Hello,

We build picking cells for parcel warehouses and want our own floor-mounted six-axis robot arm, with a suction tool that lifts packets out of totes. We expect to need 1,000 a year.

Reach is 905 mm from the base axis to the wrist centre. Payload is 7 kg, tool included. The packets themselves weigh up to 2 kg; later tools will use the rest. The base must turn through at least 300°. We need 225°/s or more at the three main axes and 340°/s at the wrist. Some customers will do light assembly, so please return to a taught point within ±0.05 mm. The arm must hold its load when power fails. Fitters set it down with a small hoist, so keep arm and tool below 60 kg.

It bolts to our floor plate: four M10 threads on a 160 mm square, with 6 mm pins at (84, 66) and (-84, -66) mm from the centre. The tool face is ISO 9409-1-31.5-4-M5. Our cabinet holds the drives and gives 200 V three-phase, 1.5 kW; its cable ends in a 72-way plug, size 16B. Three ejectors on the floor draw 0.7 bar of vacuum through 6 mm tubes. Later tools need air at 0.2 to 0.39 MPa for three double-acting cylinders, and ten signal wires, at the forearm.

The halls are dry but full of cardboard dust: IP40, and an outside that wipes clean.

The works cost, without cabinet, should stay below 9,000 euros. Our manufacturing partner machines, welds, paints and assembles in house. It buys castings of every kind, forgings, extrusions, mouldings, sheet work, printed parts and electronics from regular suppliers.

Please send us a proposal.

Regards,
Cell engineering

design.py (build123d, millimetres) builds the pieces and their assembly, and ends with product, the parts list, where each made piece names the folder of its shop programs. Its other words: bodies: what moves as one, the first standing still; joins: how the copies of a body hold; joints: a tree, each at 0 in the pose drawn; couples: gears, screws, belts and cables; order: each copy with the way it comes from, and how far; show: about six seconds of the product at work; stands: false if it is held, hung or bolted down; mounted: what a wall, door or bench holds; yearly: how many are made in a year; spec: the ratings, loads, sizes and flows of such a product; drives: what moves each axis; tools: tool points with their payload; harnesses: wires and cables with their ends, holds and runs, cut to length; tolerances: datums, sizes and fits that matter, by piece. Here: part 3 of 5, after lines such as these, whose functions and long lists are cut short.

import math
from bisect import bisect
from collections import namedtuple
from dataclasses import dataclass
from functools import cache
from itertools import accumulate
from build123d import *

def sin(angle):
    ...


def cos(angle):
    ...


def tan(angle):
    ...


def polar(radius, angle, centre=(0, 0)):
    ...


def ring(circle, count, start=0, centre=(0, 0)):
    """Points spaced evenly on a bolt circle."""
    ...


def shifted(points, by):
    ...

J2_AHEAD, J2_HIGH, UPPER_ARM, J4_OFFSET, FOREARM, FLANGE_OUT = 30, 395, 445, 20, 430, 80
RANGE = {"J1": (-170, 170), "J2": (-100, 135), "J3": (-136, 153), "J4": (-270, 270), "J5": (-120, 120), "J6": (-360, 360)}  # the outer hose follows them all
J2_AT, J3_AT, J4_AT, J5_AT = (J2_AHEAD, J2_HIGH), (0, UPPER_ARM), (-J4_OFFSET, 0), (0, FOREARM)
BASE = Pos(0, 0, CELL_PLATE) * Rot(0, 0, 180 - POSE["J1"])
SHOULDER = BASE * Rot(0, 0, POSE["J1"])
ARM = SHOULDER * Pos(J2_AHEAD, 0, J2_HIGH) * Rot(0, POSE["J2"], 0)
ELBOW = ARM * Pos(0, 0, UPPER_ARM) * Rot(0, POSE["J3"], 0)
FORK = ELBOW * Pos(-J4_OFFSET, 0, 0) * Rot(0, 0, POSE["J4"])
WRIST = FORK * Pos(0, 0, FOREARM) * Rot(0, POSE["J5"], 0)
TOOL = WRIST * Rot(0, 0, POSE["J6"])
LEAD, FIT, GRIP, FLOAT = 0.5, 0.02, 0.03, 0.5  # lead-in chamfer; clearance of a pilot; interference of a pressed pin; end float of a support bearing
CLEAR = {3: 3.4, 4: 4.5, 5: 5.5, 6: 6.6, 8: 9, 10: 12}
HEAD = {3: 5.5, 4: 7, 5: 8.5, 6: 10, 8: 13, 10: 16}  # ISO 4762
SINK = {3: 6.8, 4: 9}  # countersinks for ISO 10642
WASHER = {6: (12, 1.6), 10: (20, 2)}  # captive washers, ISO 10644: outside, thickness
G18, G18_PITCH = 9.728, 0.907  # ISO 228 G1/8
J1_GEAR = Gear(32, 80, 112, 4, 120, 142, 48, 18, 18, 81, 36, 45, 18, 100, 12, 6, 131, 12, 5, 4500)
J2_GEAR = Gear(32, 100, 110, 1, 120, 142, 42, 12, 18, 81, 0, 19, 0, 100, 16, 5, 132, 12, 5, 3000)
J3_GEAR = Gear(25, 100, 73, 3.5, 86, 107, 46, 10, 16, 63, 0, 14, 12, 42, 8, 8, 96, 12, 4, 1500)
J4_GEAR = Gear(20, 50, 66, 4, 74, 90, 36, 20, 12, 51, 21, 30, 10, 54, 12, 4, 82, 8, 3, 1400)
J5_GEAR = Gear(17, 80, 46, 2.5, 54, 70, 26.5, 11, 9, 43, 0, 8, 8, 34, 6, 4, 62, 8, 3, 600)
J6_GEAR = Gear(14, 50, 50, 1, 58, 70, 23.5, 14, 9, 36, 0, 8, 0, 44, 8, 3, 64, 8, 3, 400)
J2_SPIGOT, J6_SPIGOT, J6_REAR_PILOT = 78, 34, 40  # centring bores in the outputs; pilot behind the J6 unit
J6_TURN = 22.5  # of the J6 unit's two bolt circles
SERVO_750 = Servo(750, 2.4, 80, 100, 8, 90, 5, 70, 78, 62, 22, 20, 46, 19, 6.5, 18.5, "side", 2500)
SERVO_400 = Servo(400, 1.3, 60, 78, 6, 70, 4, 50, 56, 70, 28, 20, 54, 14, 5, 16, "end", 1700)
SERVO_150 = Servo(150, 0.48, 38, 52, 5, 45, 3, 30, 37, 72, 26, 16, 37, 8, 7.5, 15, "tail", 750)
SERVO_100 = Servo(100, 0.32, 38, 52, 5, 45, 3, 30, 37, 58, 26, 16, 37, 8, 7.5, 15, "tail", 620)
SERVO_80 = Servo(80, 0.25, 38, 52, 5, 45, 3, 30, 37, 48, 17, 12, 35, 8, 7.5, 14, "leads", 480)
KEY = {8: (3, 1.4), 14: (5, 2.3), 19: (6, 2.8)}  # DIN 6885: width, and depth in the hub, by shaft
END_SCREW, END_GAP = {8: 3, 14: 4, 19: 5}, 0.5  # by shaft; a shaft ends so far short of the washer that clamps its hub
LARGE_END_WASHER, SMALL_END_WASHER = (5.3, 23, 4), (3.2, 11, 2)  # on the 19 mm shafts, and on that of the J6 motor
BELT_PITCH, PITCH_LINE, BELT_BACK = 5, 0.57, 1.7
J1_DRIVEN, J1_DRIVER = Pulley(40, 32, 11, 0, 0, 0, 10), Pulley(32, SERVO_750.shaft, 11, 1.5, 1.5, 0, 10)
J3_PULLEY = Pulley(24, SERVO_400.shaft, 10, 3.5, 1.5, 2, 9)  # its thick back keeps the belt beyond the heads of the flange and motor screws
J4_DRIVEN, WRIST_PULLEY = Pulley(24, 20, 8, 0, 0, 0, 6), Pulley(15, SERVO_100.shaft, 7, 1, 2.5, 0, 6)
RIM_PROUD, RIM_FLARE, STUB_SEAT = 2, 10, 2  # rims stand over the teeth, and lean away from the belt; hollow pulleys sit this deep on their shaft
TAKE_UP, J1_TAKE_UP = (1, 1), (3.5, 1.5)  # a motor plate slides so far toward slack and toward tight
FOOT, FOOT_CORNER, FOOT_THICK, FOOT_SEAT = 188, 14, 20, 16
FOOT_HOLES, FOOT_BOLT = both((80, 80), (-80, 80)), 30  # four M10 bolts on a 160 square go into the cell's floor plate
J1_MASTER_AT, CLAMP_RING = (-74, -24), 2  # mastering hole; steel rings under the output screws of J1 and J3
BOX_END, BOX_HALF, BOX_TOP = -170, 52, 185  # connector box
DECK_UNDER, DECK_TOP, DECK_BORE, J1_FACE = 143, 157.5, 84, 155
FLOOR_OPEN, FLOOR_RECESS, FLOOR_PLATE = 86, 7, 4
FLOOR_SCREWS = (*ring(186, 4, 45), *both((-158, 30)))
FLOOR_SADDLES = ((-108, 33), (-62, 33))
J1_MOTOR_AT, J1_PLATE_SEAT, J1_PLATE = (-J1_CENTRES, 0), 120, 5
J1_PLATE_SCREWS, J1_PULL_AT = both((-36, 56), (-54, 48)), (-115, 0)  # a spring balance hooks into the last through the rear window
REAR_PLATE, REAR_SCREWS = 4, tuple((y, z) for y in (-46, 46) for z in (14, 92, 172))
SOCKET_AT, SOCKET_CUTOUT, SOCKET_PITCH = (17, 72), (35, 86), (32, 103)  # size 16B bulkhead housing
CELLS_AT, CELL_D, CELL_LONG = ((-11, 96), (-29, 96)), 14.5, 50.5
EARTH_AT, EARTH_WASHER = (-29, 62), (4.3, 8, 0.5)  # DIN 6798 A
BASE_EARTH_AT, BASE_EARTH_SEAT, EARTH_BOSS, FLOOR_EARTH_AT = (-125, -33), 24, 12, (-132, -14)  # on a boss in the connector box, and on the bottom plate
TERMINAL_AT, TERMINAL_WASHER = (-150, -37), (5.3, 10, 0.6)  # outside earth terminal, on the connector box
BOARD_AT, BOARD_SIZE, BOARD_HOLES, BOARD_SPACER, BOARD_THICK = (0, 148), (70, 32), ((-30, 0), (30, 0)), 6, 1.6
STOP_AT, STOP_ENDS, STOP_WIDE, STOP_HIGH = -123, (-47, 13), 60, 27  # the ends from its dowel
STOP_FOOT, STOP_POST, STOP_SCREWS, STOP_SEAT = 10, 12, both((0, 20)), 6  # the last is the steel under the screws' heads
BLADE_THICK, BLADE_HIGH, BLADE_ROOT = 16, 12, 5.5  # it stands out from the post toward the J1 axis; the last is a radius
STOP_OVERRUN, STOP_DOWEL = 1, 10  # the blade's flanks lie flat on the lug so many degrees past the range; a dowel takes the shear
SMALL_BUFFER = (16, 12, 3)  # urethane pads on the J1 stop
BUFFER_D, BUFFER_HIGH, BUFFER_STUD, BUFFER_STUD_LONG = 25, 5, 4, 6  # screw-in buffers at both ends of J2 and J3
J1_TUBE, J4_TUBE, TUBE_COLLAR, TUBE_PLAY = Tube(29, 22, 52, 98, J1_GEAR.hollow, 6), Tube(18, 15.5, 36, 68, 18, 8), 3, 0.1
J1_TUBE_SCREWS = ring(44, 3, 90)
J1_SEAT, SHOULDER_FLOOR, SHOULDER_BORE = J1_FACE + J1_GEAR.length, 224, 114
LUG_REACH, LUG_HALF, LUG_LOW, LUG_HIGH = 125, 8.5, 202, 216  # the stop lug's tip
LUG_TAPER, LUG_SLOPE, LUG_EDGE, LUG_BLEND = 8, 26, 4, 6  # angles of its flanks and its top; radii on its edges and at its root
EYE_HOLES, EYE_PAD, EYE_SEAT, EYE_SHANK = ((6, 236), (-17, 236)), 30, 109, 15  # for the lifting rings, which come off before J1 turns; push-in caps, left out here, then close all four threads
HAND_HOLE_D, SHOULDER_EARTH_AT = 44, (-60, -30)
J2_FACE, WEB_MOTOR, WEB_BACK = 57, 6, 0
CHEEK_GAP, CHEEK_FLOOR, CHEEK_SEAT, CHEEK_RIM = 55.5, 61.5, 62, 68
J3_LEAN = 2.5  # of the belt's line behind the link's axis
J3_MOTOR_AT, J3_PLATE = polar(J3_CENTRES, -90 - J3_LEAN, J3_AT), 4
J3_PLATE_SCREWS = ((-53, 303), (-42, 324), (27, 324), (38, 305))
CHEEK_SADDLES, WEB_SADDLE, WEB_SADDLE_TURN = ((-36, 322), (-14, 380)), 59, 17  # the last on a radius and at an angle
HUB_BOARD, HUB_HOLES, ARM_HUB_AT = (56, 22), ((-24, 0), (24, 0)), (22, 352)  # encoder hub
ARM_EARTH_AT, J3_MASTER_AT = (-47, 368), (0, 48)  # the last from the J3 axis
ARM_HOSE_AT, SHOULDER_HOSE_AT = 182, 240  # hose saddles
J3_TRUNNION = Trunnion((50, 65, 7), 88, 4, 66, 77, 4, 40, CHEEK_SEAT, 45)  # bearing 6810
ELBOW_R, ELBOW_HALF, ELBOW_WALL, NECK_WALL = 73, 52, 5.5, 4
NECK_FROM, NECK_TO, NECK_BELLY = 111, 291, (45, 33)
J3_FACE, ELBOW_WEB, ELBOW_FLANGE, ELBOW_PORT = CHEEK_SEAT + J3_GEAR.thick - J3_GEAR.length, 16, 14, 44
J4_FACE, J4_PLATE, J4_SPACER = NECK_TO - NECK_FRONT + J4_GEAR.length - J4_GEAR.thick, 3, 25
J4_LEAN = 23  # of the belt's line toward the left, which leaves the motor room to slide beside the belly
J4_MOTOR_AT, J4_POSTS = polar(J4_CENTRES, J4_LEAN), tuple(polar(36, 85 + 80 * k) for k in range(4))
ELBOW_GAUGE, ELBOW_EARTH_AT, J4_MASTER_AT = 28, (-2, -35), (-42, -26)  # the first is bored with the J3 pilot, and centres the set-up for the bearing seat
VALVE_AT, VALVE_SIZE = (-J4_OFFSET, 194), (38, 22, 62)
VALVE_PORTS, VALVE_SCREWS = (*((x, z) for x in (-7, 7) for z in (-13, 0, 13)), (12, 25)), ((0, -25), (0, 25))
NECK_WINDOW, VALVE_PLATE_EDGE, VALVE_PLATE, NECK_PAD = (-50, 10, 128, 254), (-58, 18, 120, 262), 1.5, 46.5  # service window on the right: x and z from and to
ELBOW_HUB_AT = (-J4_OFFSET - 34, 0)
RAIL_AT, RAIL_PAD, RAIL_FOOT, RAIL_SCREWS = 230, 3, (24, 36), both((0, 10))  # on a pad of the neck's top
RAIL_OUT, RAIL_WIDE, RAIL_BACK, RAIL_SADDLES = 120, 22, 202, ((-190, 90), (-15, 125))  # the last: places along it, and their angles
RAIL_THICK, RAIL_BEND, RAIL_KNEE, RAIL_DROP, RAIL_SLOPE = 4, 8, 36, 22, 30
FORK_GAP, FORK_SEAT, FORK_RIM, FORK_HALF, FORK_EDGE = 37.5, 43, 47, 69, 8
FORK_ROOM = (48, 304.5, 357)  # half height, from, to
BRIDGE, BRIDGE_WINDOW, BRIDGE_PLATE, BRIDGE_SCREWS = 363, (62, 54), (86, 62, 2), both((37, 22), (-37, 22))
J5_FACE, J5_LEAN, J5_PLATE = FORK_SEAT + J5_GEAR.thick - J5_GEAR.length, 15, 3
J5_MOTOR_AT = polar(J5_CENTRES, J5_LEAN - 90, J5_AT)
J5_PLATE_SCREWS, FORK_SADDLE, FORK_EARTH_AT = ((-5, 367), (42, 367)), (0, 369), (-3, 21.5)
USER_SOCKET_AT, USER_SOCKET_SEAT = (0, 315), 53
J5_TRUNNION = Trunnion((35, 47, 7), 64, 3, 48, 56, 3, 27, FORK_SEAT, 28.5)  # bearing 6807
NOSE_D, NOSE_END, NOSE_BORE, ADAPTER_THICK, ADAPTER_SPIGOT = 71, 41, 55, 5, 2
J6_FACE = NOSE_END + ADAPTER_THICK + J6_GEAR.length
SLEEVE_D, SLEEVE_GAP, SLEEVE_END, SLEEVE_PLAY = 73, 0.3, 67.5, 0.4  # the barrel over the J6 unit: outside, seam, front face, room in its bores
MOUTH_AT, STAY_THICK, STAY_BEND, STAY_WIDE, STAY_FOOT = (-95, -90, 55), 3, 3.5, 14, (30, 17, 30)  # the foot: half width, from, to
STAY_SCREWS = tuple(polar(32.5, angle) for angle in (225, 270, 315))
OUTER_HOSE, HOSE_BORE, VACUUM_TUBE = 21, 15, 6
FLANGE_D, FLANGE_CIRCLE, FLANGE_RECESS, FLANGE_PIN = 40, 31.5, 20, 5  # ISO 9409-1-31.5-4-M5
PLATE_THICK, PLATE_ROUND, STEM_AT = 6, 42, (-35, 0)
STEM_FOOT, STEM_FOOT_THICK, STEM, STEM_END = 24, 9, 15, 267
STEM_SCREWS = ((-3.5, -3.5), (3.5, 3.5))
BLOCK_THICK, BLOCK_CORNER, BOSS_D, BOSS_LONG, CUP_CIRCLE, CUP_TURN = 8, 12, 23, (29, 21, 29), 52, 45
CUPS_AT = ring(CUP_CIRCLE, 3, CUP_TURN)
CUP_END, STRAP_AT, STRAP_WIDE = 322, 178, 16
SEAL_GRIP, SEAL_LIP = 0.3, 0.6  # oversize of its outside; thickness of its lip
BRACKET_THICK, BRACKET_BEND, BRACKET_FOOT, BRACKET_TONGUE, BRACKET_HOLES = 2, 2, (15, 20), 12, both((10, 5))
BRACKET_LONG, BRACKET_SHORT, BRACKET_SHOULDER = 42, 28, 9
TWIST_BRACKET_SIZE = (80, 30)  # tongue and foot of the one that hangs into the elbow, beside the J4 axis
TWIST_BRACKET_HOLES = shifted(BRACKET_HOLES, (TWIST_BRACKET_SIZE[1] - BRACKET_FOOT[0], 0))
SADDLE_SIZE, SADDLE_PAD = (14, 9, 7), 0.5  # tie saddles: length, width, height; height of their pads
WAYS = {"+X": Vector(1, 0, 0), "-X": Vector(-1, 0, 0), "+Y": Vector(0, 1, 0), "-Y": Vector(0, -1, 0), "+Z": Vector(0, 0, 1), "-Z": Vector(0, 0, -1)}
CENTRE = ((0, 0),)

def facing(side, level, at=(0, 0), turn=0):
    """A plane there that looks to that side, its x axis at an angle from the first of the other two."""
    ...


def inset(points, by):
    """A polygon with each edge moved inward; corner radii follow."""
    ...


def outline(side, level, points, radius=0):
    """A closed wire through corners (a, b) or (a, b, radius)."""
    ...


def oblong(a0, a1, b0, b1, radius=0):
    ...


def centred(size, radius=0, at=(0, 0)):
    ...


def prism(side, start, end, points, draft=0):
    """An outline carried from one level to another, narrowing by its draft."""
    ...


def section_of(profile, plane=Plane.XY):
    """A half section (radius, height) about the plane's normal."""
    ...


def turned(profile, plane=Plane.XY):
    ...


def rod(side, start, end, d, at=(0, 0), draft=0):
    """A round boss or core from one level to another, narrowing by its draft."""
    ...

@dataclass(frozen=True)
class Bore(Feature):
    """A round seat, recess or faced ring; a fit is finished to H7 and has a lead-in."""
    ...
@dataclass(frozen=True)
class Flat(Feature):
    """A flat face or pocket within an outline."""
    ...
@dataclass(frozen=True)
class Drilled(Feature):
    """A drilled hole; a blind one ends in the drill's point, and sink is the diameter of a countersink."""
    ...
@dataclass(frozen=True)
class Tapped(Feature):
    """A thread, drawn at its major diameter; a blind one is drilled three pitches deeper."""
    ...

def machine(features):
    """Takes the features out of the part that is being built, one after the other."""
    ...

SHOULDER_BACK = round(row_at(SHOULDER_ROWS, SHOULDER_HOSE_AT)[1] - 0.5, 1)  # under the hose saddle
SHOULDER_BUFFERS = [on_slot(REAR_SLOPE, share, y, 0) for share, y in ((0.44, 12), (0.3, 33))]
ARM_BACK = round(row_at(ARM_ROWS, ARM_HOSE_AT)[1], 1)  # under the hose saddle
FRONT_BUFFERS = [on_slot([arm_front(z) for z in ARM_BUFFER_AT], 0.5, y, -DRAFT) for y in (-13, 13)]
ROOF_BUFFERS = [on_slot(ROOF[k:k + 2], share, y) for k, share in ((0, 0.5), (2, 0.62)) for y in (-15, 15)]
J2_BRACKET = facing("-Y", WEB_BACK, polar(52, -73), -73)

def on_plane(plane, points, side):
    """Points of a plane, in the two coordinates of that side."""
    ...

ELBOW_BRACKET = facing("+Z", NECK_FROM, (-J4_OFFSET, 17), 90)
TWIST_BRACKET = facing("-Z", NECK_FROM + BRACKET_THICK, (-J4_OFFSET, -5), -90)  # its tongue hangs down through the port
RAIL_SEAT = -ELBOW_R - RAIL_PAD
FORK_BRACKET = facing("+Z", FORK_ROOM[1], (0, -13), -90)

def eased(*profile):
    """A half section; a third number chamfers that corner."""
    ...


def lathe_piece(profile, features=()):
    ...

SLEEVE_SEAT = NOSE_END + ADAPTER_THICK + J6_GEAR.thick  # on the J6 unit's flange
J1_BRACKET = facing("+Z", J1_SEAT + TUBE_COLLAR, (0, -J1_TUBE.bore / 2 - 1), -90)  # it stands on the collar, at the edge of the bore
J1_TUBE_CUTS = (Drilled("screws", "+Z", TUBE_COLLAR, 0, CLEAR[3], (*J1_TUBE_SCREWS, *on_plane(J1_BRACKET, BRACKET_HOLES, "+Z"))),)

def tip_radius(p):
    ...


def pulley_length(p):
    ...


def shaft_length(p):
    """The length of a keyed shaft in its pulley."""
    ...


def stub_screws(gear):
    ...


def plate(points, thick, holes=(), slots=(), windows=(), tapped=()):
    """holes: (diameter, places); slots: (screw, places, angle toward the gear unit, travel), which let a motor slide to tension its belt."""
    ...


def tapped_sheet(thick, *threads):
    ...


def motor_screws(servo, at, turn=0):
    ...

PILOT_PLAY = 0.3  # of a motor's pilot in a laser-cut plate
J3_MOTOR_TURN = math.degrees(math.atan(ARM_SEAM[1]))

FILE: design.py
def make_j3_motor_plate():
    edge = ((5, 234, 5), (35, 286, 5), (45, 303, 5), (33, 332, 6), (-47, 332, 6), (-60, 304, 6), (-49, 262.5, 5))
    holes = [(SERVO_400.pilot + PILOT_PLAY, [J3_MOTOR_AT]), (CLEAR[SERVO_400.m], motor_screws(SERVO_400, J3_MOTOR_AT, J3_MOTOR_TURN))]
    return plate(edge, J3_PLATE, holes, [(4, J3_PLATE_SCREWS, 90 - J3_LEAN, TAKE_UP)])


J4_PLATE_TAPS = tapped_sheet(J4_PLATE, ("motor screws", SERVO_150.m, motor_screws(SERVO_150, J4_MOTOR_AT)))


def make_j4_motor_plate():
    edge = ((49.5, -8, 6), (49.5, 32, 3), (24, 32, 4), (11, 43, 8), (-8, 43, 8), (-43, 15, 8), (-43, -2, 8), (-21, -41, 8), (37, -28, 8))
    holes = [(SERVO_150.pilot + PILOT_PLAY, [J4_MOTOR_AT]), (J4_TUBE.outside + 4, CENTRE)]
    return plate(edge, J4_PLATE, holes, [(4, J4_POSTS, 180 + J4_LEAN, TAKE_UP)], tapped=J4_PLATE_TAPS)


J5_PLATE_TAPS = tapped_sheet(J5_PLATE, ("motor screws", SERVO_100.m, motor_screws(SERVO_100, J5_MOTOR_AT)))


def make_j5_motor_plate():
    edge = ((6, 313, 3), (47, 313, 3), (48, 374, 4), (-11, 374, 4), (-11, 360, 4), (6, 348, 4))
    return plate(edge, J5_PLATE, [(SERVO_100.pilot + PILOT_PLAY, [J5_MOTOR_AT])], [(4, J5_PLATE_SCREWS, 90 + J5_LEAN, TAKE_UP)], tapped=J5_PLATE_TAPS)


TIE_NECK = (9, 6, 7)  # the waist that takes a cable tie: from the tip, length, width


def cable_bracket(tall, deep=BRACKET_FOOT[0], screws=BRACKET_HOLES):  # foot toward +x, tongue up
    wide, t, r = BRACKET_FOOT[1], BRACKET_THICK, BRACKET_BEND
    with BuildPart() as bracket:
        with BuildSketch(Plane.XZ) as angle:
            Polygon((0, 0), (deep, 0), (deep, t), (t, t), (t, tall), (0, tall), align=None)
            fillet(angle.vertices().sort_by_distance((0, 0, 0))[0], r + t)
            fillet(angle.vertices().sort_by_distance((t, t, 0))[0], r)
        extrude(amount=wide / 2, both=True)
        with BuildSketch(Plane.YZ):
            with Locations(*((way * (BRACKET_TONGUE + wide) / 2, tall / 2 + BRACKET_SHOULDER) for way in (1, -1))):
                Rectangle(wide, tall)
            with Locations(*((way * (TIE_NECK[2] + wide) / 2, tall - TIE_NECK[0]) for way in (1, -1))):
                Rectangle(wide, TIE_NECK[1])
        extrude(amount=t, mode=Mode.SUBTRACT)
        machine([Drilled("screws", "+Z", t, 0, CLEAR[3], screws)])
    return bracket.part


def make_long_cable_bracket():
    return cable_bracket(BRACKET_LONG)


def make_short_cable_bracket():
    return cable_bracket(BRACKET_SHORT)


def make_twist_bracket():
    return cable_bracket(*TWIST_BRACKET_SIZE, TWIST_BRACKET_HOLES)


RAIL_RUN = RAIL_DROP / tan(RAIL_SLOPE)
RAIL_TAPS = (Tapped("hose saddles", "+Z", RAIL_THICK - RAIL_DROP, -RAIL_DROP, 4, tuple((RAIL_OUT, y) for y, _ in RAIL_SADDLES), blind=False),)


def rail_plan(out=RAIL_OUT):
    """The rail seen from above, with its long arm so far out."""
    near, half, inner, outer = -RAIL_FOOT[0] / 2, RAIL_FOOT[1] / 2, out - RAIL_WIDE / 2, out + RAIL_WIDE / 2
    return ((near, -half, 4), (inner, -half, 6), (inner, -RAIL_BACK, 8), (outer, -RAIL_BACK, 8), (outer, half, 12), (near, half, 4))


def make_hose_rail():  # its foot lies on z = 0, and a joggle takes it down beside the neck
    t, r, lean, end = RAIL_THICK, RAIL_BEND, RAIL_THICK * tan(RAIL_SLOPE / 2), RAIL_OUT + RAIL_WIDE
    under = ((-RAIL_FOOT[0], 0, 0), (RAIL_KNEE, 0, r), (RAIL_KNEE + RAIL_RUN, -RAIL_DROP, r + t), (end, -RAIL_DROP, 0))
    over = ((end, t - RAIL_DROP, 0), (RAIL_KNEE + RAIL_RUN + lean, t - RAIL_DROP, r), (RAIL_KNEE + lean, t, r + t), (-RAIL_FOOT[0], t, 0))
    with BuildPart() as rail:
        add(prism("+Y", -RAIL_BACK - 1, RAIL_FOOT[1], (*under, *over)))
        add(prism("+Z", -RAIL_DROP - 1, t + 1, rail_plan()), mode=Mode.INTERSECT)
        machine([Drilled("screws", "+Z", t, 0, CLEAR[4], RAIL_SCREWS), *RAIL_TAPS])
    return rail.part


STAY_TAB, STAY_WAIST = MOUTH_AT[0] + OUTER_HOSE / 2, MOUTH_AT[2] - SLEEVE_END  # the face that the hose lies on; the height of its tie
STAY_TIP, STAY_NOTCH = STAY_WAIST - TIE_NECK[0], (4, TIE_NECK[1])
STAY_CUTS = (Drilled("screws", "+Z", STAY_THICK, 0, CLEAR[3], STAY_SCREWS),)


def stay_plan(end=STAY_TAB):
    """The stay seen from the tool, with its arm reaching so far."""
    (half, near, far), w, y = STAY_FOOT, STAY_WIDE / 2, MOUTH_AT[1]
    foot = ((w, -SLEEVE_D / 2, 3), (half, -far, 3), (half, -near, 1.5))
    with BuildSketch() as plan:
        add(Face(outline("+Z", 0, ((end, y + w, 0), (end, y - w, 0), (w, y - w, 8), *foot, *((-x, b, r) for x, b, r in reversed(foot)), (-w, y + w, 4)))))
        Circle(J6_GEAR.body / 2 + 0.3, mode=Mode.SUBTRACT)
    return plan.face()


def make_hose_stay():  # a tab is bent back at the end of its arm, and takes a tie at its waist
    t, r, x, y = STAY_THICK, STAY_BEND, STAY_TAB, MOUTH_AT[1]
    angle = ((SLEEVE_D, 0, 0), (SLEEVE_D, t, 0), (x, t, r + t), (x, STAY_TIP, 0), (x + t, STAY_TIP, 0), (x + t, 0, r))
    with BuildPart() as stay:
        add(prism("+Y", y - STAY_WIDE, 0, angle))
        extrude(stay_plan(x - 1), 30, both=True, mode=Mode.INTERSECT)
        add([prism("+X", x - 1, x + t + 1, centred(STAY_NOTCH, 0, (y + way * STAY_WIDE / 2, STAY_WAIST))) for way in (1, -1)], mode=Mode.SUBTRACT)
        machine(STAY_CUTS)
    return stay.part


def make_battery_board():
    return plate(centred(BOARD_SIZE, 2), BOARD_THICK, [(3.2, BOARD_HOLES)])


def make_encoder_hub():
    return plate(centred(HUB_BOARD, 2), BOARD_THICK, [(3.2, HUB_HOLES)])


# ================================================================ milled pieces
STOP_LEAN = 180 - RANGE["J1"][1] - STOP_OVERRUN + LUG_TAPER


def blade(x):
    """Half the thickness of the J1 stop's blade."""
    flank = LUG_HALF * cos(LUG_TAPER) + LUG_REACH * sin(LUG_TAPER)
    return -(STOP_AT + x) * tan(STOP_LEAN) - (flank + SMALL_BUFFER[2]) / cos(STOP_LEAN)


STOP_PLAN, BLADE_FROM = oblong(*STOP_ENDS, -STOP_WIDE / 2, STOP_WIDE / 2), STOP_ENDS[0] + STOP_POST
BLADE_FLANK = ((BLADE_FROM, STOP_WIDE, 0), (BLADE_FROM, BLADE_THICK / 2, BLADE_ROOT), ((blade(0) - BLADE_THICK / 2) / tan(STOP_LEAN), BLADE_THICK / 2, 0), (30, blade(30), 0), (30, STOP_WIDE, 0))
STOP_CUTS = (*(Flat("flank of the blade", "+Z", STOP_HIGH + 1, STOP_FOOT, tuple((x, way * y, r) for x, y, r in BLADE_FLANK)) for way in (1, -1)),
             Flat("slot under the blade", "+Z", STOP_HIGH - BLADE_HIGH, STOP_FOOT, oblong(BLADE_FROM, 30, -BLADE_THICK, BLADE_THICK)),
             Bore("heads of the screws", "+Z", STOP_FOOT, STOP_SEAT, 14, STOP_SCREWS),
             Drilled("screws", "+Z", STOP_SEAT, 0, CLEAR[8], STOP_SCREWS),
             Drilled("dowel", "-Z", 0, STOP_FOOT, STOP_DOWEL - GRIP, CENTRE, reamed=True))


# The blade holds the drive's peak torque, 3.4 kN at the lug. In a crash it bends at its root under 9 to 13 kN, and takes up 240 J before it slips off,
# where the loaded arm brings 200 J at full speed; the cast lug yields only at 23 kN. A bent stop is renewed.
def make_j1_stop():
    with BuildPart() as stop:
        extrude(Face(outline("+Z", 0, STOP_PLAN)), STOP_HIGH, dir=(0, 0, 1))
        machine(STOP_CUTS)
    return stop.part


PLATE_END = STEM_AT[0] - STEM_FOOT / 2
PLATE_OUTLINE = ((PLATE_ROUND / 2, -PLATE_ROUND / 2, PLATE_ROUND / 2 - 1), (PLATE_ROUND / 2, PLATE_ROUND / 2, PLATE_ROUND / 2 - 1), (-12, PLATE_ROUND / 2, 12),
                 (PLATE_END, STEM_FOOT / 2, 2), (PLATE_END, -STEM_FOOT / 2, 2), (-12, -PLATE_ROUND / 2, 12))
PLATE_SPIGOT = (FLANGE_RECESS - 0.06, 3)  # ISO 9409-1 recess
PLATE_CUTS = (Drilled("flange screws", "-Z", 0, PLATE_THICK, CLEAR[5], ring(FLANGE_CIRCLE, 4, 45)),
              Drilled("flange pin", "-Z", 0, PLATE_THICK, FLANGE_PIN - GRIP, ring(FLANGE_CIRCLE, 1), reamed=True),
              Drilled("stem screws", "-Z", 0, PLATE_THICK, CLEAR[4], shifted(STEM_SCREWS, STEM_AT)))


def make_tool_plate():
    with BuildPart() as tool_plate:
        extrude(Face(outline("+Z", 0, PLATE_OUTLINE)), PLATE_THICK, dir=(0, 0, 1))
        revolve(section_of(eased((0, 0), (PLATE_SPIGOT[0] / 2, 0), (PLATE_SPIGOT[0] / 2, -PLATE_SPIGOT[1], LEAD), (0, -PLATE_SPIGOT[1]))), Axis.Z)
        machine(PLATE_CUTS)
        add([turned(((0, -SINK[4] / 2), (SINK[4] / 2, 0), (0, 0)), facing("-Z", 0, p)) for p in shifted(STEM_SCREWS, STEM_AT)], mode=Mode.SUBTRACT)
    return tool_plate.part


FOOT_CUTS = (Drilled("stem screws", "+Z", STEM_FOOT_THICK, 0, CLEAR[4], STEM_SCREWS),)


def make_stem_foot():
    with BuildPart() as foot:
        with BuildSketch():
            RectangleRounded(STEM_FOOT, STEM_FOOT, 2)
        extrude(amount=STEM_FOOT_THICK)
        machine(FOOT_CUTS)
    return foot.part


STEM_FROM = FLANGE_OUT + PLATE_THICK + STEM_FOOT_THICK
STEM_LONG = STEM_END - STEM_FROM
STEM_CUTS = (Tapped("plate screws", "-Z", 0, 12, 4, STEM_SCREWS), Tapped("block screws", "+Z", STEM_LONG, STEM_LONG - 12, 4, STEM_SCREWS))


def make_stem():
    with BuildPart() as stem:
        with BuildSketch():
            Rectangle(STEM, STEM)
        extrude(amount=STEM_LONG)
        machine(STEM_CUTS)
    return stem.part


BLOCK_OUTLINE = tuple((*p, BLOCK_CORNER) for p in ring(CUP_CIRCLE + 4 * BLOCK_CORNER, 3, CUP_TURN))
BLOCK_CUTS = (Drilled("stem screws", "+Z", BLOCK_THICK, 0, CLEAR[4], STEM_SCREWS),
              *(Tapped("cup and fitting", "+Z", long, 0, G18, (p,), blind=False, fine=G18_PITCH) for p, long in zip(CUPS_AT, BOSS_LONG)))


def make_cup_block():
    with BuildPart() as block:
        extrude(Face(outline("+Z", 0, BLOCK_OUTLINE)), BLOCK_THICK, dir=(0, 0, 1))
        for place, long in zip(CUPS_AT, BOSS_LONG):
            with Locations(place):
                Cylinder(BOSS_D / 2, long, align=(Align.CENTER, Align.CENTER, Align.MIN))
        machine(BLOCK_CUTS)
    return block.part


# ================================================================ bought units, modelled simply
def key_on(shaft, start, end):
    wide, deep = KEY[shaft]
    return prism("+Z", start + 1, end - 0.5, oblong(0, shaft / 2 + deep - 0.2, 0.01 - wide / 2, wide / 2 - 0.01))


def end_thread(shaft, side, level):
    m = END_SCREW[shaft]
    return Tapped("end screw", side, level, level - sum(WAYS[side]) * 2.5 * m, m, CENTRE)


def gear_levels(g):
    """Along a strain wave unit, from its output face: roller race and its size, rear cover, and front of the teeth."""
    rear = {J1_GEAR: 7, J2_GEAR: 0, J5_GEAR: 4, J6_GEAR: 0}.get(g, 2) - g.length
    return -(g.proud + 2 + g.bearing) / 2, min(2.5, (g.bearing - g.proud - 3) / 2), rear, rear + g.cup * 0.16


def gear_cuts(g):
    """The holes in a unit's housing and in its output."""
    places = ring(g.circle, g.count, 22.5 * (g == J4_GEAR))
    housing = [Drilled("flange", "+Z", g.thick - g.length, -g.length, CLEAR[g.m], places)]
    if g == J1_GEAR:
        housing += [Tapped("tube and bracket", "-Z", -g.length, 5.5 - g.length, 3, J1_TOP_SCREWS, blind=False)]
    if g == J4_GEAR:
        housing = [Tapped("flange", "+Z", g.thick - g.length, g.thick - g.length - 7, g.m, places), Tapped("motor posts", "-Z", -g.length, 8 - g.length, 4, J4_POSTS)]
    return housing, [Tapped("output", "+Z", 0, -g.bearing, g.out_m, ring(g.out_circle, g.out_count, 15 * (g == J4_GEAR)), blind=False)]


def shaft_cuts(g):
    if g == J1_GEAR:
        return [Tapped("pulley", "+Z", g.stub, g.stub - 7, 3, stub_screws(g))]
    if g.hollow:
        return [Tapped("pulley", "-Z", -g.length - g.stub, 7 - g.length - g.stub, 3, stub_screws(g))]
    return [end_thread(g.shaft, "-Z", -g.length - g.stub)] if g.stub else []


# O-rings behind the direct drives: bore, cord. The flanges of their motors and the spigots on their outputs are bedded in liquid gasket
SEAL_RING = {J2_GEAR: (104, 2), J6_GEAR: (52, 1.5)}


def gear_housing(g):
    """Circular spline, outer race of the crossed roller bearing and rear cover."""
    race, v, rear, teeth = gear_levels(g)
    q, cup, step = g.output / 2 + 0.05, g.cup / 2 + 0.1, g.thick - g.length
    inside = (g.hollow if g == J1_GEAR else g.shaft + (0 if g.hollow else 4) + 0.1) / 2
    back = [(inside, rear), (inside, -g.length)] if g.stub else [(cup, -g.length - 1.5), ((J6_REAR_PILOT - FIT) / 2, -g.length - 1.5), ((J6_REAR_PILOT - FIT) / 2, -g.length)] if g == J6_GEAR else []
    flange, body = (g.flange - FIT) / 2, (g.body - FIT) / 2
    profile = eased((flange, -g.length, LEAD), (flange, step), (body, step), (body, -g.proud, LEAD), (q + 2, -g.proud), (q + 2, -g.proud - 2), (q, -g.proud - 2), (q, race + v), (q + v, race),
                    (q, race - v), (q, -g.bearing - 0.5), (cup, -g.bearing - 0.5), (cup, rear), *back)
    with BuildPart() as housing:
        revolve(section_of(profile), Axis.Z)
        if g in SEAL_RING:
            bore, cord = SEAL_RING[g]
            add(turned([p[:2] for p in oblong(bore / 2 - cord * 0.2, bore / 2 + cord * 1.2, -g.length, cord * 0.8 - g.length)]), mode=Mode.SUBTRACT)
        machine(gear_cuts(g)[0])
    return housing.part


def gear_output(g):
    """Output flange, inner race and flexspline cup."""
    race, v, rear, _ = gear_levels(g)
    q, cup = (g.output - FIT) / 2, g.cup / 2
    inside = {J2_GEAR: J2_SPIGOT, J6_GEAR: J6_SPIGOT}.get(g, g.shaft + 0.1 if g.hollow else 0) / 2
    return lathe_piece(eased((inside, 0), (q, 0, LEAD), (q, race + v), (q + v, race), (q, race - v), (q, -g.bearing), (cup, -g.bearing), (cup, rear + 0.5), (cup - 0.6, rear + 0.5),
                             (cup - 0.6, -g.bearing), (inside, -g.bearing)), gear_cuts(g)[1])


def gear_seal(g):  # its lip is drawn as it is before the output presses it back
    return lathe_piece([p[:2] for p in oblong(g.output / 2 - 0.3, g.output / 2 + 2.05, -g.proud - 2, -g.proud)])


DIRECT = {J2_GEAR: (SERVO_750, WEB_MOTOR - J2_FACE), J6_GEAR: (SERVO_80, NOSE_END - ADAPTER_SPIGOT - J6_FACE)}  # motor, and the level of its flange


def wave_generator(g):
    """The elliptical plug in its thin bearing, with its hub or input shaft."""
    _, _, rear, teeth = gear_levels(g)
    r, bore, plug, end = g.shaft / 2, g.hollow / 2, g.cup / 2 - 0.65, -g.length - g.stub
    with BuildPart() as generator:
        if g in DIRECT:
            servo, face = DIRECT[g]
            start, stop = face + servo.shoulder, face + servo.reach + END_GAP
            revolve(section_of(((r, start), (r + 5, start), (r + 5, rear + 1), (plug, rear + 1), (plug, teeth), (r + 5, teeth), (r + 5, stop), (r, stop))), Axis.Z)
            add(prism("+Z", start, stop, oblong(0, r + KEY[g.shaft][1], -KEY[g.shaft][0] / 2, KEY[g.shaft][0] / 2)), mode=Mode.SUBTRACT)
        else:
            revolve(section_of(((bore, rear + 1), (plug, rear + 1), (plug, teeth), (bore, teeth))), Axis.Z)
            if g.hollow:
                start, stop = (rear + 1, g.stub) if g == J1_GEAR else (end, -1)
                revolve(section_of([p[:2] for p in oblong(bore, r - FIT / 2, start, stop)]), Axis.Z)
            else:
                seat = end + shaft_length(J3_PULLEY if g == J3_GEAR else WRIST_PULLEY)
                revolve(section_of(((0, end), (r - FIT / 2, end), (r - FIT / 2, seat), (r + 2, seat), (r + 2, teeth), (0, teeth))), Axis.Z)
                add(key_on(g.shaft, end - 0.5, seat - 0.5))
            machine(shaft_cuts(g))
    return generator.part


def o_ring(g):  # drawn round, as it is before it is squeezed in its groove
    bore, cord = SEAL_RING[g]
    with BuildPart() as seal:
        with BuildSketch(Plane.XZ):
            with Locations(((bore + cord) / 2, cord * 0.4)):
                Circle(cord / 2)
        revolve(axis=Axis.Z)
    return seal.part


SOCKET_FLAT = oblong(16.5, 19, -7, 7)  # carries the sockets of the small motors, or the J6 motor's leads and bracket
SOCKET_BLOCK, SOCKET_LEVELS = oblong(30, 49, -15, 15, 1), (-28, -12)  # on the side of the 750 W motor; its sockets look to the rear
J6_LEAD_AT = ADAPTER_SPIGOT - NOSE_END  # the J6 motor's leads leave it on the J5 axis
J6_BRACKET = facing("+X", SOCKET_FLAT[1][0], (0, J6_LEAD_AT + 3), 90)


def servo_length(s):
    return s.stator + s.brake + s.encoder


def servo_sockets(s):
    """The mouths of the power and the encoder socket, and the way that they look."""
    flat = SOCKET_FLAT[1][0]
    if s.sockets == "side":
        return (44.5, 6.5, SOCKET_LEVELS[0]), (44.5, -9, SOCKET_LEVELS[0]), (0, 0, -1)
    if s.sockets == "tail":
        return (flat, 0, 20 - servo_length(s)), (flat, 0, 8 - servo_length(s)), (1, 0, 0)
    if s.sockets == "leads":
        return (flat, 0, J6_LEAD_AT), (flat, 0, J6_LEAD_AT), (1, 0, 0)
    return (6, 0, -servo_length(s) - 3), (-7, 0, -servo_length(s) - 3), (0, 0, -1)


def flange_holes(s):
    places = ring(s.circle, 4, 45)
    bracket = [Tapped("cable bracket", "+X", SOCKET_FLAT[1][0], SOCKET_FLAT[1][0] - 5, 3, on_plane(J6_BRACKET, BRACKET_HOLES, "+X"))] * (s.sockets == "leads")
    return [Tapped("flange", "+Z", 0, -s.flange, s.m, places, blind=False) if s == SERVO_400 else Drilled("flange", "+Z", 0, -s.flange, CLEAR[s.m], places), *bracket]


def servo_case(s):
    """Flange, pilot, front bearing and wound stator."""
    journal, gap = s.shaft / 2 + 2.05, s.body * 0.28 + 0.4
    with BuildPart() as case:
        with BuildSketch():
            Rectangle(s.frame, s.frame)
            Circle(s.corners / 2, mode=Mode.INTERSECT)
        extrude(amount=-s.flange)
        revolve(section_of(eased((0, -s.stator), (s.body / 2, -s.stator), (s.body / 2, 0), ((s.pilot - FIT) / 2, 0), ((s.pilot - FIT) / 2, 2.5, LEAD), (0, 2.5))), Axis.Z)
        revolve(section_of(((0, 3), (journal, 3), (journal, -s.flange), (gap, -s.flange), (gap, -s.stator), (0, -s.stator))), Axis.Z, mode=Mode.SUBTRACT)
        if s.sockets == "side":
            add(prism("+Z", *SOCKET_LEVELS, SOCKET_BLOCK))
        if s.sockets == "leads":
            add(prism("+Z", -s.stator, -20, SOCKET_FLAT))
        machine(flange_holes(s))
    return case.part


def servo_rotor(s):
    """Keyed shaft, magnets and brake disc."""
    r, journal, magnets, disc = (s.shaft - FIT) / 2, s.shaft / 2 + 2, s.body * 0.28, -s.stator - s.brake + 5
    with BuildPart() as rotor:
        revolve(section_of(((0, s.reach), (r, s.reach), (r, s.shoulder), (journal, s.shoulder), (journal, -s.flange - 0.2), (magnets, -s.flange - 0.2), (magnets, 0.2 - s.stator), (journal, 0.2 - s.stator),
                            (journal, disc), (s.body * 0.38, disc), (s.body * 0.38, disc - 2), (3, disc - 2), (3, disc - 12), (0, disc - 12))), Axis.Z)
        add(key_on(s.shaft, s.shoulder, s.reach))
        machine([end_thread(s.shaft, "+Z", s.reach)])
    return rotor.part


def servo_brake(s):
    """Rear bearing, coil and springs round the disc."""
    end, journal = -s.stator - s.brake, s.shaft / 2 + 2.05
    with BuildPart() as brake:
        revolve(section_of(((journal, -s.stator), (s.body / 2, -s.stator), (s.body / 2, end), (4, end), (4, end + 2.8), (s.body * 0.4, end + 2.8), (s.body * 0.4, end + 5.2), (journal, end + 5.2))), Axis.Z)
        if s.sockets == "tail":
            add(prism("+Z", end, end + 10, SOCKET_FLAT))
    return brake.part


def servo_encoder(s):
    start, end = -s.stator - s.brake, -servo_length(s)
    with BuildPart() as encoder:
        revolve(section_of(eased((0, end), (s.cap / 2, end, 2), (s.cap / 2, start), (s.cap / 2 - 2, start), (s.cap / 2 - 2, start - 8), (0, start - 8))), Axis.Z)
        if s.sockets == "end":
            add(prism("+Z", end - 3, end + 1, centred((25, 16), 1)))
        if s.sockets == "tail":
            add(prism("+Z", end + 3, start, SOCKET_FLAT))
    return encoder.part


def belt(first, second, centres):
    """From a pulley at the origin to one on +x; its teeth are left off"""
    def band(by):
        a, b = tip_radius(first) + by, tip_radius(second) + by
        lean = 90 - math.degrees(math.asin((a - b) / centres))
        p, q = polar(a, lean), polar(b, lean, (centres, 0))
        return Face(Wire([Edge.make_line(p, q), Edge.make_three_point_arc(q, (centres + b, 0), (q[0], -q[1])), Edge.make_line((q[0], -q[1]), (p[0], -p[1])), Edge.make_three_point_arc((p[0], -p[1]), (-a, 0), p)]))
    with BuildPart() as loop:
        extrude(band(BELT_BACK) - band(0.02), first.belt, dir=(0, 0, 1))
    return loop.part


def sleeve(bore, outside, long):
    return lathe_piece([p[:2] for p in oblong(bore / 2, outside / 2, 0, long)])


def dust_seal(seal):  # its lip is drawn free, before the face that it runs on presses it back
    inner, outer, back = seal.bore / 2, (seal.outside + SEAL_GRIP) / 2, seal.seat - 0.5
    return lathe_piece(((inner, 0), (outer, 0), (outer, back), (inner + SEAL_LIP, back), (outer - 0.5, seal.high - SEAL_LIP), (outer - 0.5, seal.high), (inner, back + SEAL_LIP)))


def bearing_ring(size, outer):
    bore, outside, wide = size
    middle = (bore + outside) / 4 - 1 + 0.03 * outer
    race = ((middle, wide), (middle, wide / 2 + 1.5), (middle + 1.5, wide / 2), (middle, wide / 2 - 1.5), (middle, 0))
    return lathe_piece((((outside if outer else bore) / 2, 0), ((outside if outer else bore) / 2, wide), *race))

@cache
def screw(kind, m, long):
    """Socket screws: ISO 4762 cap, ISO 7380 button and ISO 10642 countersunk."""
    key, d = {3: 2.5, 4: 3, 5: 4, 6: 5, 8: 6, 10: 8}[m], HEAD[m] / 2
    if kind == "ISO4762":
        head, top = ((m / 2, 0), (d, 0), (d, 0.9 * m), (0.9 * d, m)), m
    elif kind == "ISO7380":
        head, top, key = ((m / 2, 0), (0.95 * m, 0), (0.95 * m, 0.08 * m), (0.8 * m, 0.3 * m), (0.42 * m, 0.55 * m)), 0.55 * m, key * 0.8
    else:
        head, top, key = ((m / 2, -0.62 * m), (1.12 * m, 0)), 0, key * 0.8
    with BuildPart() as fastener:
        revolve(section_of(((0, -long), (0.38 * m, -long), (m / 2, 0.12 * m - long), *head, (0, top))), Axis.Z)
        with BuildSketch(Plane.XY.offset(top)):
            RegularPolygon(key / 2, 6, major_radius=False)
        extrude(amount=-0.45 * m, mode=Mode.SUBTRACT)
    return fastener.part


def washer_screw(m, long):
    """A cap screw whose captive washer stands on z = 0."""
    outside, thick = WASHER[m]
    with BuildPart() as fastener:
        add(screw("ISO4762", m, long).moved(Pos(0, 0, thick)))
        Cylinder(outside / 2, thick, align=(Align.CENTER, Align.CENTER, Align.MIN))
    return fastener.part


def dowel(d, long):
    return lathe_piece(eased((0, 0), (d / 2, 0, LEAD), (d / 2, long, LEAD), (0, long)))


def buffer(long, wide, high):
    with BuildPart() as pad:
        add(prism("+Z", 0, high, centred((long, wide), 2), 8))
    return pad.part


def stud_buffer():
    r, stud = BUFFER_D / 2, BUFFER_STUD / 2
    return lathe_piece(eased((0, -BUFFER_STUD_LONG), (stud, -BUFFER_STUD_LONG, 0.4), (stud, 0), (r, 0), (r - 0.5, BUFFER_HIGH, 1), (0, BUFFER_HIGH)))


def sealing_cap(hole, long):  # drawn as it is before the bore squeezes it
    r, wall = hole / 2 + 0.2, 1
    return lathe_piece(eased((0, -wall), (r - wall, -wall), (r - wall, -long), (r, -long, LEAD), (r, 0), (0, 0)))


def blanking_plug(hole, long):  # its bead catches behind the wall
    r, brim, wall = hole / 2 + 0.5, hole / 2 + 3, 3
    return lathe_piece(((0, -1.5), (r - wall, -1.5), (r - wall, -long - 4), (r - 1.5, -long - 4), (r + 1, -long - 1), (r, -long), (r, 0), (brim, 0), (brim, 1.5), (0, 1.5)))


SADDLE_SEAT = 2  # nylon under the screw's head


def tie_saddle():
    long, wide, high = SADDLE_SIZE
    with BuildPart() as saddle:
        with BuildSketch():
            Circle(long / 2)
            Rectangle(long, wide + 2, mode=Mode.INTERSECT)
        extrude(amount=high)
        with BuildSketch(Plane.XY.offset(SADDLE_SEAT)):
            Rectangle(8, wide + 2)
        extrude(amount=high, mode=Mode.SUBTRACT)
        machine([Drilled("screw", "+Z", SADDLE_SEAT, 0, CLEAR[4], CENTRE)])
    return saddle.part


SOCKET_FLANGE, SOCKET_BACK = 5, 10


def base_socket():
    """A size 16B bulkhead housing with its 72-way insert and four locking pegs; z points out of the plate."""
    wide, long = SOCKET_CUTOUT
    with BuildPart() as socket:
        with BuildSketch():
            RectangleRounded(wide + 8, long + 27, 4)
        extrude(amount=SOCKET_FLANGE)
        with BuildSketch():
            RectangleRounded(wide + 8, long + 7, 5)
        extrude(amount=28)
        with BuildSketch(Plane.XY.offset(28)):
            RectangleRounded(wide + 1, long, 3)
        extrude(amount=-10, mode=Mode.SUBTRACT)
        with BuildSketch():
            RectangleRounded(wide - 1, long - 8, 2)
        extrude(amount=-SOCKET_BACK)
        add([rod("+X", way * (wide / 2 + 3), way * (wide / 2 + 7), 9, (y, 18)) for way in (1, -1) for y in (-30, 30)])
        machine([Drilled("screws", "+Z", SOCKET_FLANGE, 0, CLEAR[4], [p[:2] for p in centred(SOCKET_PITCH)])])
    return socket.part


def union(m, out, back):
    """A threaded push-in bulkhead fitting."""
    with BuildPart() as fitting:
        with BuildSketch():
            RegularPolygon(m / 2 + 0.6, 6, major_radius=False)
        extrude(amount=out * 0.6)
        revolve(section_of(((0, -back), (m / 2, -back), (m / 2, out * 0.6), (m * 0.4, out * 0.6), (m * 0.4, out), (0, out))), Axis.Z)
        Cylinder(2, 60, mode=Mode.SUBTRACT)
    return fitting.part


def user_socket():
    """With its screwed dust cap."""
    return lathe_piece(((0, -7), (7, -7), (7, 0), (11, 0), (11, 2.5), (7, 2.5), (7, 5), (8.5, 5), (8.5, 9), (7.5, 10), (0, 10)))


VALVE_TAPS = (Tapped("screws", "+Z", 0, -7, 4, VALVE_SCREWS),)


def valve_block():
    """Three double solenoid valves on a manifold; their six outlets and that of the direct line lie in z = 0."""
    wide, deep, long = VALVE_SIZE
    with BuildPart() as block:
        Box(wide, long, 12, align=(Align.CENTER, Align.CENTER, Align.MAX))
        with GridLocations(12, 0, 3, 1):
            Box(10, long, deep, align=(Align.CENTER, Align.CENTER, Align.MAX))
        machine([Drilled("outlets", "+Z", 0, -7, 4, VALVE_PORTS, blind=True), *VALVE_TAPS])
    return block.part


CELL_HIGH = 6.5 + CELL_D / 2


def cell_clip():
    """A nylon clip for a 14.5 mm cell, which lies along y."""
    with BuildPart() as clip:
        with BuildSketch(Plane.XZ):
            Rectangle(CELL_D + 2.5, CELL_HIGH + 3, align=(Align.CENTER, Align.MIN))
            with Locations((0, CELL_HIGH)):
                Circle(CELL_D / 2, mode=Mode.SUBTRACT)
        extrude(amount=10, both=True)
        machine([Bore("screw head", "+Z", CELL_HIGH, SADDLE_SEAT, 8), Drilled("screw", "+Z", SADDLE_SEAT, 0, CLEAR[4], CENTRE)])
    return clip.part


def hex_spacer(long):
    """Male and female M3."""
    with BuildPart() as spacer:
        with BuildSketch():
            RegularPolygon(2.75, 6, major_radius=False)
        extrude(amount=long)
        add(rod("+Z", -REAR_PLATE, 0, 3))
        add(rod("+Z", long - 5.5, long, 3), mode=Mode.SUBTRACT)
    return spacer.part


def lifting_ring():
    """A swivelling M8 ring, drawn as a sling pulls it toward +x, across the thread."""
    with BuildPart() as swivel:
        revolve(section_of(((0, -EYE_SHANK), (4, -EYE_SHANK), (4, 0), (14, 0), (14, 10), (6.5, 10), (6.5, 14), (0, 14))), Axis.Z)
        add(Solid.make_torus(17, 3.5, Plane((20, 0, 5.5), (1, 0, 0), (0, 0, 1))))
    return swivel.part


FITTING_HIGH = 19


def tube_fitting():
    """Straight push-in fitting, G1/8 to 6 mm tube."""
    with BuildPart() as fitting:
        with BuildSketch():
            RegularPolygon(7, 6, major_radius=False)
        extrude(amount=13)
        revolve(section_of(((0, -6), (G18 / 2, -6), (G18 / 2, 13), (6.5, 13), (6.5, 15.5), (5, 15.5), (5, 17.5), (7, 17.5), (7, FITTING_HIGH), (0, FITTING_HIGH))), Axis.Z)
        Cylinder(2.5, 60, mode=Mode.SUBTRACT)
    return fitting.part


CUP_NUT = 5


def cup_nipple():
    return lathe_piece(((2.5, -6), (G18 / 2, -6), (G18 / 2, 0), (11, 0), (11, CUP_NUT), (5, CUP_NUT), (5, CUP_NUT + 4), (6, CUP_NUT + 4.3), (5, CUP_NUT + 6), (2.5, CUP_NUT + 6)))


def bag_cup():
    end = CUP_END - STEM_END - BOSS_LONG[0] - CUP_NUT
    return lathe_piece(((4.8, 0), (9, 0), (11.5, 3), (12.5, 10), (12, 14), (10.5, 16), (14, end), (13, end), (9, 16), (10.5, 10), (9.5, 5), (4.8, 4)))


def bellows_cup():  # in one piece with its metal nipple
    end = CUP_END - STEM_END - BOSS_LONG[1]
    folds = [(r, 9 + (end - 9) * k / 7) for k, r in enumerate((7, 11.5, 8, 11.5, 8, 11.5, 8, 12))]
    return lathe_piece(((2.5, -6), (G18 / 2, -6), (G18 / 2, 0), (7, 0), *folds, *((r - 1.6, z) for r, z in reversed(folds)), (2.5, 7)))


STRAP_TUBES = 13  # the three tubes, in a bundle
STRAP_OUTLINE = ((STEM / 2, -STEM / 2, 0.1), (STEM / 2, STEM / 2, 0.1), *((-STEM / 2 - STRAP_TUBES, way * STEM / 2, 7) for way in (1, -1)))


def strap():
    with BuildPart() as band:
        extrude(Face(outline("+Z", 0, inset(STRAP_OUTLINE, -1.5))) - Face(outline("+Z", 0, STRAP_OUTLINE)), STRAP_WIDE / 2, both=True)
    return band.part


# ================================================================ places
def at(frame, side, level, place=(0, 0), turn=0):
    """The location of a piece whose z axis looks to that side of a link."""
    return frame * facing(side, level, place, turn).location


def each(frame, side, level, places, turn=0):
    return [at(frame, side, level, p, turn) for p in places]


J1_UNIT = at(SHOULDER, "-Z", J1_FACE, turn=15)
J2_UNIT = at(ARM, "+Y", J2_FACE, turn=2)
J3_UNIT = at(ARM, "-Y", J3_FACE, J3_AT, 15 - J3_LEAN)
J4_UNIT = at(ELBOW, "+Z", J4_FACE, J4_AT)
J5_UNIT = at(FORK, "-Y", J5_FACE, J5_AT, J5_LEAN)
J6_UNIT = at(WRIST, "+Z", J6_FACE, turn=J6_TURN)
J1_OUTPUT, J2_OUTPUT = at(BASE, "-Z", J1_FACE, turn=15), at(SHOULDER, "+Y", J2_FACE, J2_AT)
J3_OUTPUT, J4_OUTPUT = at(ELBOW, "-Y", J3_FACE), at(FORK, "+Z", J4_FACE)
J5_OUTPUT, J6_OUTPUT = at(WRIST, "-Y", J5_FACE), at(TOOL, "+Z", J6_FACE, turn=J6_TURN)
J1_TOP_SCREWS = tuple(tuple((J1_UNIT.inverse() * SHOULDER * Pos(*p, J1_SEAT)).position)[:2] for p in J1_TUBE_CUTS[0].at)

J4_BACK = J4_FACE - J4_GEAR.length
J4_PLATE_AT = at(ELBOW, "+Z", J4_BACK - J4_SPACER - J4_PLATE, J4_AT)
J1_MOTOR = at(BASE, "+Z", J1_PLATE_SEAT - J1_PLATE, J1_MOTOR_AT, 180)
J2_MOTOR = at(ARM, "+Y", WEB_MOTOR, turn=90)
J3_MOTOR = at(ARM, "+Y", CHEEK_RIM, J3_MOTOR_AT, J3_MOTOR_TURN)
J4_MOTOR = J4_PLATE_AT * Pos(*J4_MOTOR_AT, 0) * Rot(0, 0, -90)
J5_MOTOR = at(FORK, "+Y", FORK_RIM, J5_MOTOR_AT, 180)
J6_MOTOR = at(WRIST, "+Z", NOSE_END - ADAPTER_SPIGOT, turn=-90)
J2_GENERATOR, J6_GENERATOR = at(ARM, "+Y", J2_FACE, turn=90), at(WRIST, "+Z", J6_FACE, turn=-90)


def stub_seat(unit, g, p):
    """Where the pulley starts on a unit's input shaft."""
    if g == J1_GEAR:
        return unit * Pos(0, 0, g.stub - STUB_SEAT)
    return unit * Pos(0, 0, -g.length - g.stub + (STUB_SEAT if g.hollow else shaft_length(p))) * Rot(180, 0, 0)


J1_WHEELS = stub_seat(J1_UNIT, J1_GEAR, J1_DRIVEN), J1_MOTOR * Pos(0, 0, SERVO_750.shoulder)
J3_WHEELS = stub_seat(J3_UNIT, J3_GEAR, J3_PULLEY), J3_MOTOR * Pos(0, 0, SERVO_400.shoulder)
J4_WHEELS = stub_seat(J4_UNIT, J4_GEAR, J4_DRIVEN), J4_MOTOR * Pos(0, 0, SERVO_150.shoulder)
J5_WHEELS = stub_seat(J5_UNIT, J5_GEAR, WRIST_PULLEY), J5_MOTOR * Pos(0, 0, SERVO_100.shoulder)
WRIST_WHEELS = (J4_WHEELS[1], *J5_WHEELS)


def wheel_end(wheel, p, rim=False):
    return wheel * Pos(0, 0, pulley_length(p) + p.rim * rim)


def belt_place(wheels, p):
    """On the motor's pulley, looking toward the gear unit."""
    start = wheels[1] * Pos(0, 0, p.back + (p.face - p.belt) / 2)
    axis, across = start.z_axis.direction, wheels[0].position - start.position
    return Plane(start.position, across - axis * across.dot(axis), axis).location


def holes(place, level, places, flip=False):
    """Screws at a piece's own holes."""
    return [place * Pos(*p, level) * Rot(180 * flip, 0, 0) for p in places]


def flange_screws(unit, g, behind=False):
    return holes(unit, -g.length if behind else g.thick - g.length, ring(g.circle, g.count), behind)


def servo_screws(motor, s):
    return holes(motor, -s.flange, ring(s.circle, 4, 45), True)


LYING = Plane.XZ.location  # turns a sheet piece into the plane of a cheek
REAR = BASE * Plane((BOX_END - REAR_PLATE, 0, 0), (0, 1, 0), (1, 0, 0)).location
BOTTOM = at(BASE, "+Z", FLOOR_RECESS - FLOOR_PLATE)
SOCKET = REAR * Pos(*SOCKET_AT, 0) * Rot(0, 180, 0)
BATTERY_BOARD = REAR * Pos(*BOARD_AT, REAR_PLATE + BOARD_SPACER)
CELL_CLIPS = holes(REAR, REAR_PLATE, CELLS_AT)
CELLS = [clip * Pos(0, -CELL_LONG / 2, CELL_HIGH) * Rot(-90, 0, 0) for clip in CELL_CLIPS]
EARTH_POINTS = (REAR * Pos(*EARTH_AT, REAR_PLATE), at(SHOULDER, "+Z", SHOULDER_FLOOR, SHOULDER_EARTH_AT), at(ARM, "-Y", -CHEEK_RIM, ARM_EARTH_AT),
                at(ELBOW, "+Z", NECK_FROM, ELBOW_EARTH_AT), at(FORK, "+Z", FORK_ROOM[1] - 0.5, FORK_EARTH_AT),
                at(BASE, "-Z", BASE_EARTH_SEAT, BASE_EARTH_AT), BOTTOM * Pos(*FLOOR_EARTH_AT, FLOOR_PLATE))
TERMINAL = at(BASE, "+Z", BOX_TOP, TERMINAL_AT)
STOP = at(BASE, "+Z", BOX_TOP, (STOP_AT, 0))
J2_HUB = at(SHOULDER, "+Y", J2_FACE, J2_AT)
J1_RING, J3_RING = J1_OUTPUT * Pos(0, 0, J1_FACE - DECK_UNDER - CLAMP_RING), J3_OUTPUT * Pos(0, 0, J3_FACE - ELBOW_WEB)
J1_END, J2_END, J6_END = wheel_end(J1_WHEELS[1], J1_DRIVER, True), J2_MOTOR * Pos(0, 0, SERVO_750.reach + END_GAP), J6_MOTOR * Pos(0, 0, SERVO_80.reach + END_GAP)
J3_PIVOT, J5_PIVOT = at(ARM, "-Y", -CHEEK_SEAT, J3_AT, 35), at(FORK, "-Y", -FORK_SEAT, J5_AT, 45)
J3_BEARING, J5_BEARING = at(ELBOW, "-Y", -J3_TRUNNION.end), at(WRIST, "-Y", -J5_TRUNNION.end)
HUB_SPACER = 3
HUB_BOARDS = at(ARM, "-Y", -CHEEK_RIM, ARM_HUB_AT, 90), at(ELBOW, "+Z", NECK_FROM + HUB_SPACER, ELBOW_HUB_AT, 90)
BRACKETS = SHOULDER * J1_BRACKET.location, ARM * J2_BRACKET.location, ELBOW * ELBOW_BRACKET.location, FORK * FORK_BRACKET.location, J6_MOTOR * J6_BRACKET.location
TWIST_HOLDER = ELBOW * TWIST_BRACKET.location
VALVES = at(ELBOW, "-Y", VALVE_PLATE - ELBOW_HALF, VALVE_AT)
USER_SOCKET = at(FORK, "-X", -USER_SOCKET_SEAT, USER_SOCKET_AT)
ADAPTER, FLANGE = at(WRIST, "+Z", NOSE_END), at(TOOL, "+Z", J6_FACE)
SLEEVE, STAY, RAIL = at(WRIST, "+Z", SLEEVE_SEAT), at(WRIST, "+Z", SLEEVE_END), at(ELBOW, "-X", RAIL_SEAT, (0, RAIL_AT), 180)
TOOL_PLATE, STEM_PLACE, BLOCK = at(TOOL, "+Z", FLANGE_OUT), at(TOOL, "+Z", STEM_FROM, STEM_AT), at(TOOL, "+Z", STEM_END, STEM_AT)
CUPS = [BLOCK * Pos(*p, long) for p, long in zip(CUPS_AT, BOSS_LONG)]
FITTINGS = holes(BLOCK, 0, CUPS_AT, True)
STRAP = at(TOOL, "+Z", STRAP_AT, STEM_AT)

CABLE_SADDLES = [*holes(BOTTOM, FLOOR_PLATE, FLOOR_SADDLES), *each(ARM, "-Y", -CHEEK_RIM, CHEEK_SADDLES, 80), at(FORK, "-Y", -FORK_RIM, FORK_SADDLE, 90),
                 at(ARM, "-Y", WEB_BACK, polar(WEB_SADDLE, WEB_SADDLE_TURN), WEB_SADDLE_TURN + 90)]
HOSE_SADDLES = [at(SHOULDER, "-X", SHOULDER_BACK - SADDLE_PAD, (0, SHOULDER_HOSE_AT), 7), at(ARM, "-X", ARM_BACK - SADDLE_PAD, (0, ARM_HOSE_AT), 135),
                *(at(ELBOW, "-X", RAIL_SEAT + RAIL_DROP - RAIL_THICK, (-RAIL_OUT, RAIL_AT + z), turn) for z, turn in RAIL_SADDLES)]
J1_BUFFERS = [STOP * Plane((5, way * blade(5), STOP_HIGH - SMALL_BUFFER[1] / 2), (cos(STOP_LEAN), -way * sin(STOP_LEAN), 0), (sin(STOP_LEAN), way * cos(STOP_LEAN), 0)).location for way in (1, -1)]
STUD_BUFFERS = [*(SHOULDER * seat.location for seat in SHOULDER_BUFFERS), *(ARM * seat.location for seat in (*FRONT_BUFFERS, *ROOF_BUFFERS))]
J5_SADDLE = at(FORK, "+Z", BRIDGE + BRIDGE_PLATE[2])

CAP, BUTTON, SUNK, WASHERED = "ISO4762", "ISO7380", "ISO10642", "ISO10644"
# The screws of the drives are tightened to torque; those whose holes reach a grease room go in with thread sealant.
# End screws take 1 N m (M3), 2.5 (M4) and 5 (M5), the J6 output screws 1.2, the tie screws 10 (9 kN each), the foot bolts 45.
SCREWS = {  # name: standard, thread, length, places
    "Foot bolt": (WASHERED, 10, FOOT_BOLT, each(BASE, "+Z", FOOT_SEAT, FOOT_HOLES)),
    "J1 flange screw": (CAP, 5, 30, flange_screws(J1_UNIT, J1_GEAR)),
    "J1 output screw": (CAP, 6, 25, holes(J1_RING, CLAMP_RING, ring(J1_GEAR.out_circle, J1_GEAR.out_count))),
    "J1 pulley screw with thread lock": (CAP, 3, 20, holes(J1_WHEELS[0], pulley_length(J1_DRIVEN), stub_screws(J1_GEAR))),
    "J1 motor screw": (CAP, 5, 14, servo_screws(J1_MOTOR, SERVO_750)),
    "J1 plate screw": (CAP, 6, 16, each(BASE, "-Z", J1_PLATE_SEAT - J1_PLATE, J1_PLATE_SCREWS)),
    "J1 end screw with thread lock": (BUTTON, 5, 16, holes(J1_END, LARGE_END_WASHER[2], CENTRE)),
    "J1 tube screw": (CAP, 3, 8, each(SHOULDER, "+Z", J1_SEAT + TUBE_COLLAR, J1_TUBE_SCREWS)),
    "J1 bracket screw with thread lock": (CAP, 3, 10, holes(BRACKETS[0], BRACKET_THICK, BRACKET_HOLES)),
    "Stop screw": (CAP, 8, 20, holes(STOP, STOP_SEAT, STOP_SCREWS)),
    "Bottom plate screw": (BUTTON, 4, 10, holes(BOTTOM, 0, FLOOR_SCREWS, True)),
    "Connector plate screw": (BUTTON, 4, 10, holes(REAR, 0, REAR_SCREWS, True)),
    "Socket screw": (CAP, 4, 10, holes(SOCKET, SOCKET_FLANGE, [p[:2] for p in centred(SOCKET_PITCH)])),
    "Clip screw": (BUTTON, 4, 6, [clip * Pos(0, 0, SADDLE_SEAT) for clip in CELL_CLIPS]),
    "Earth screw": (BUTTON, 4, 6, [EARTH_POINTS[k] * Pos(0, 0, EARTH_WASHER[2]) for k in (0, 6)]),  # a ring terminal lifts each earth screw by 0.8
    "Base earth screw": (BUTTON, 4, 8, holes(EARTH_POINTS[5], EARTH_WASHER[2], CENTRE)),
    "Earth terminal screw": (CAP, 5, 12, holes(TERMINAL, TERMINAL_WASHER[2], CENTRE)),
    "Shoulder earth screw": (BUTTON, 4, 8, holes(EARTH_POINTS[1], EARTH_WASHER[2], CENTRE)),
    "Link earth screw": (BUTTON, 4, 8, [place * Pos(0, 0, EARTH_WASHER[2]) for place in EARTH_POINTS[2:5]]),
    "Battery board screw": (BUTTON, 3, 6, holes(BATTERY_BOARD, BOARD_THICK, BOARD_HOLES)),
    "J2 flange screw": (CAP, 5, 20, flange_screws(J2_UNIT, J2_GEAR)),
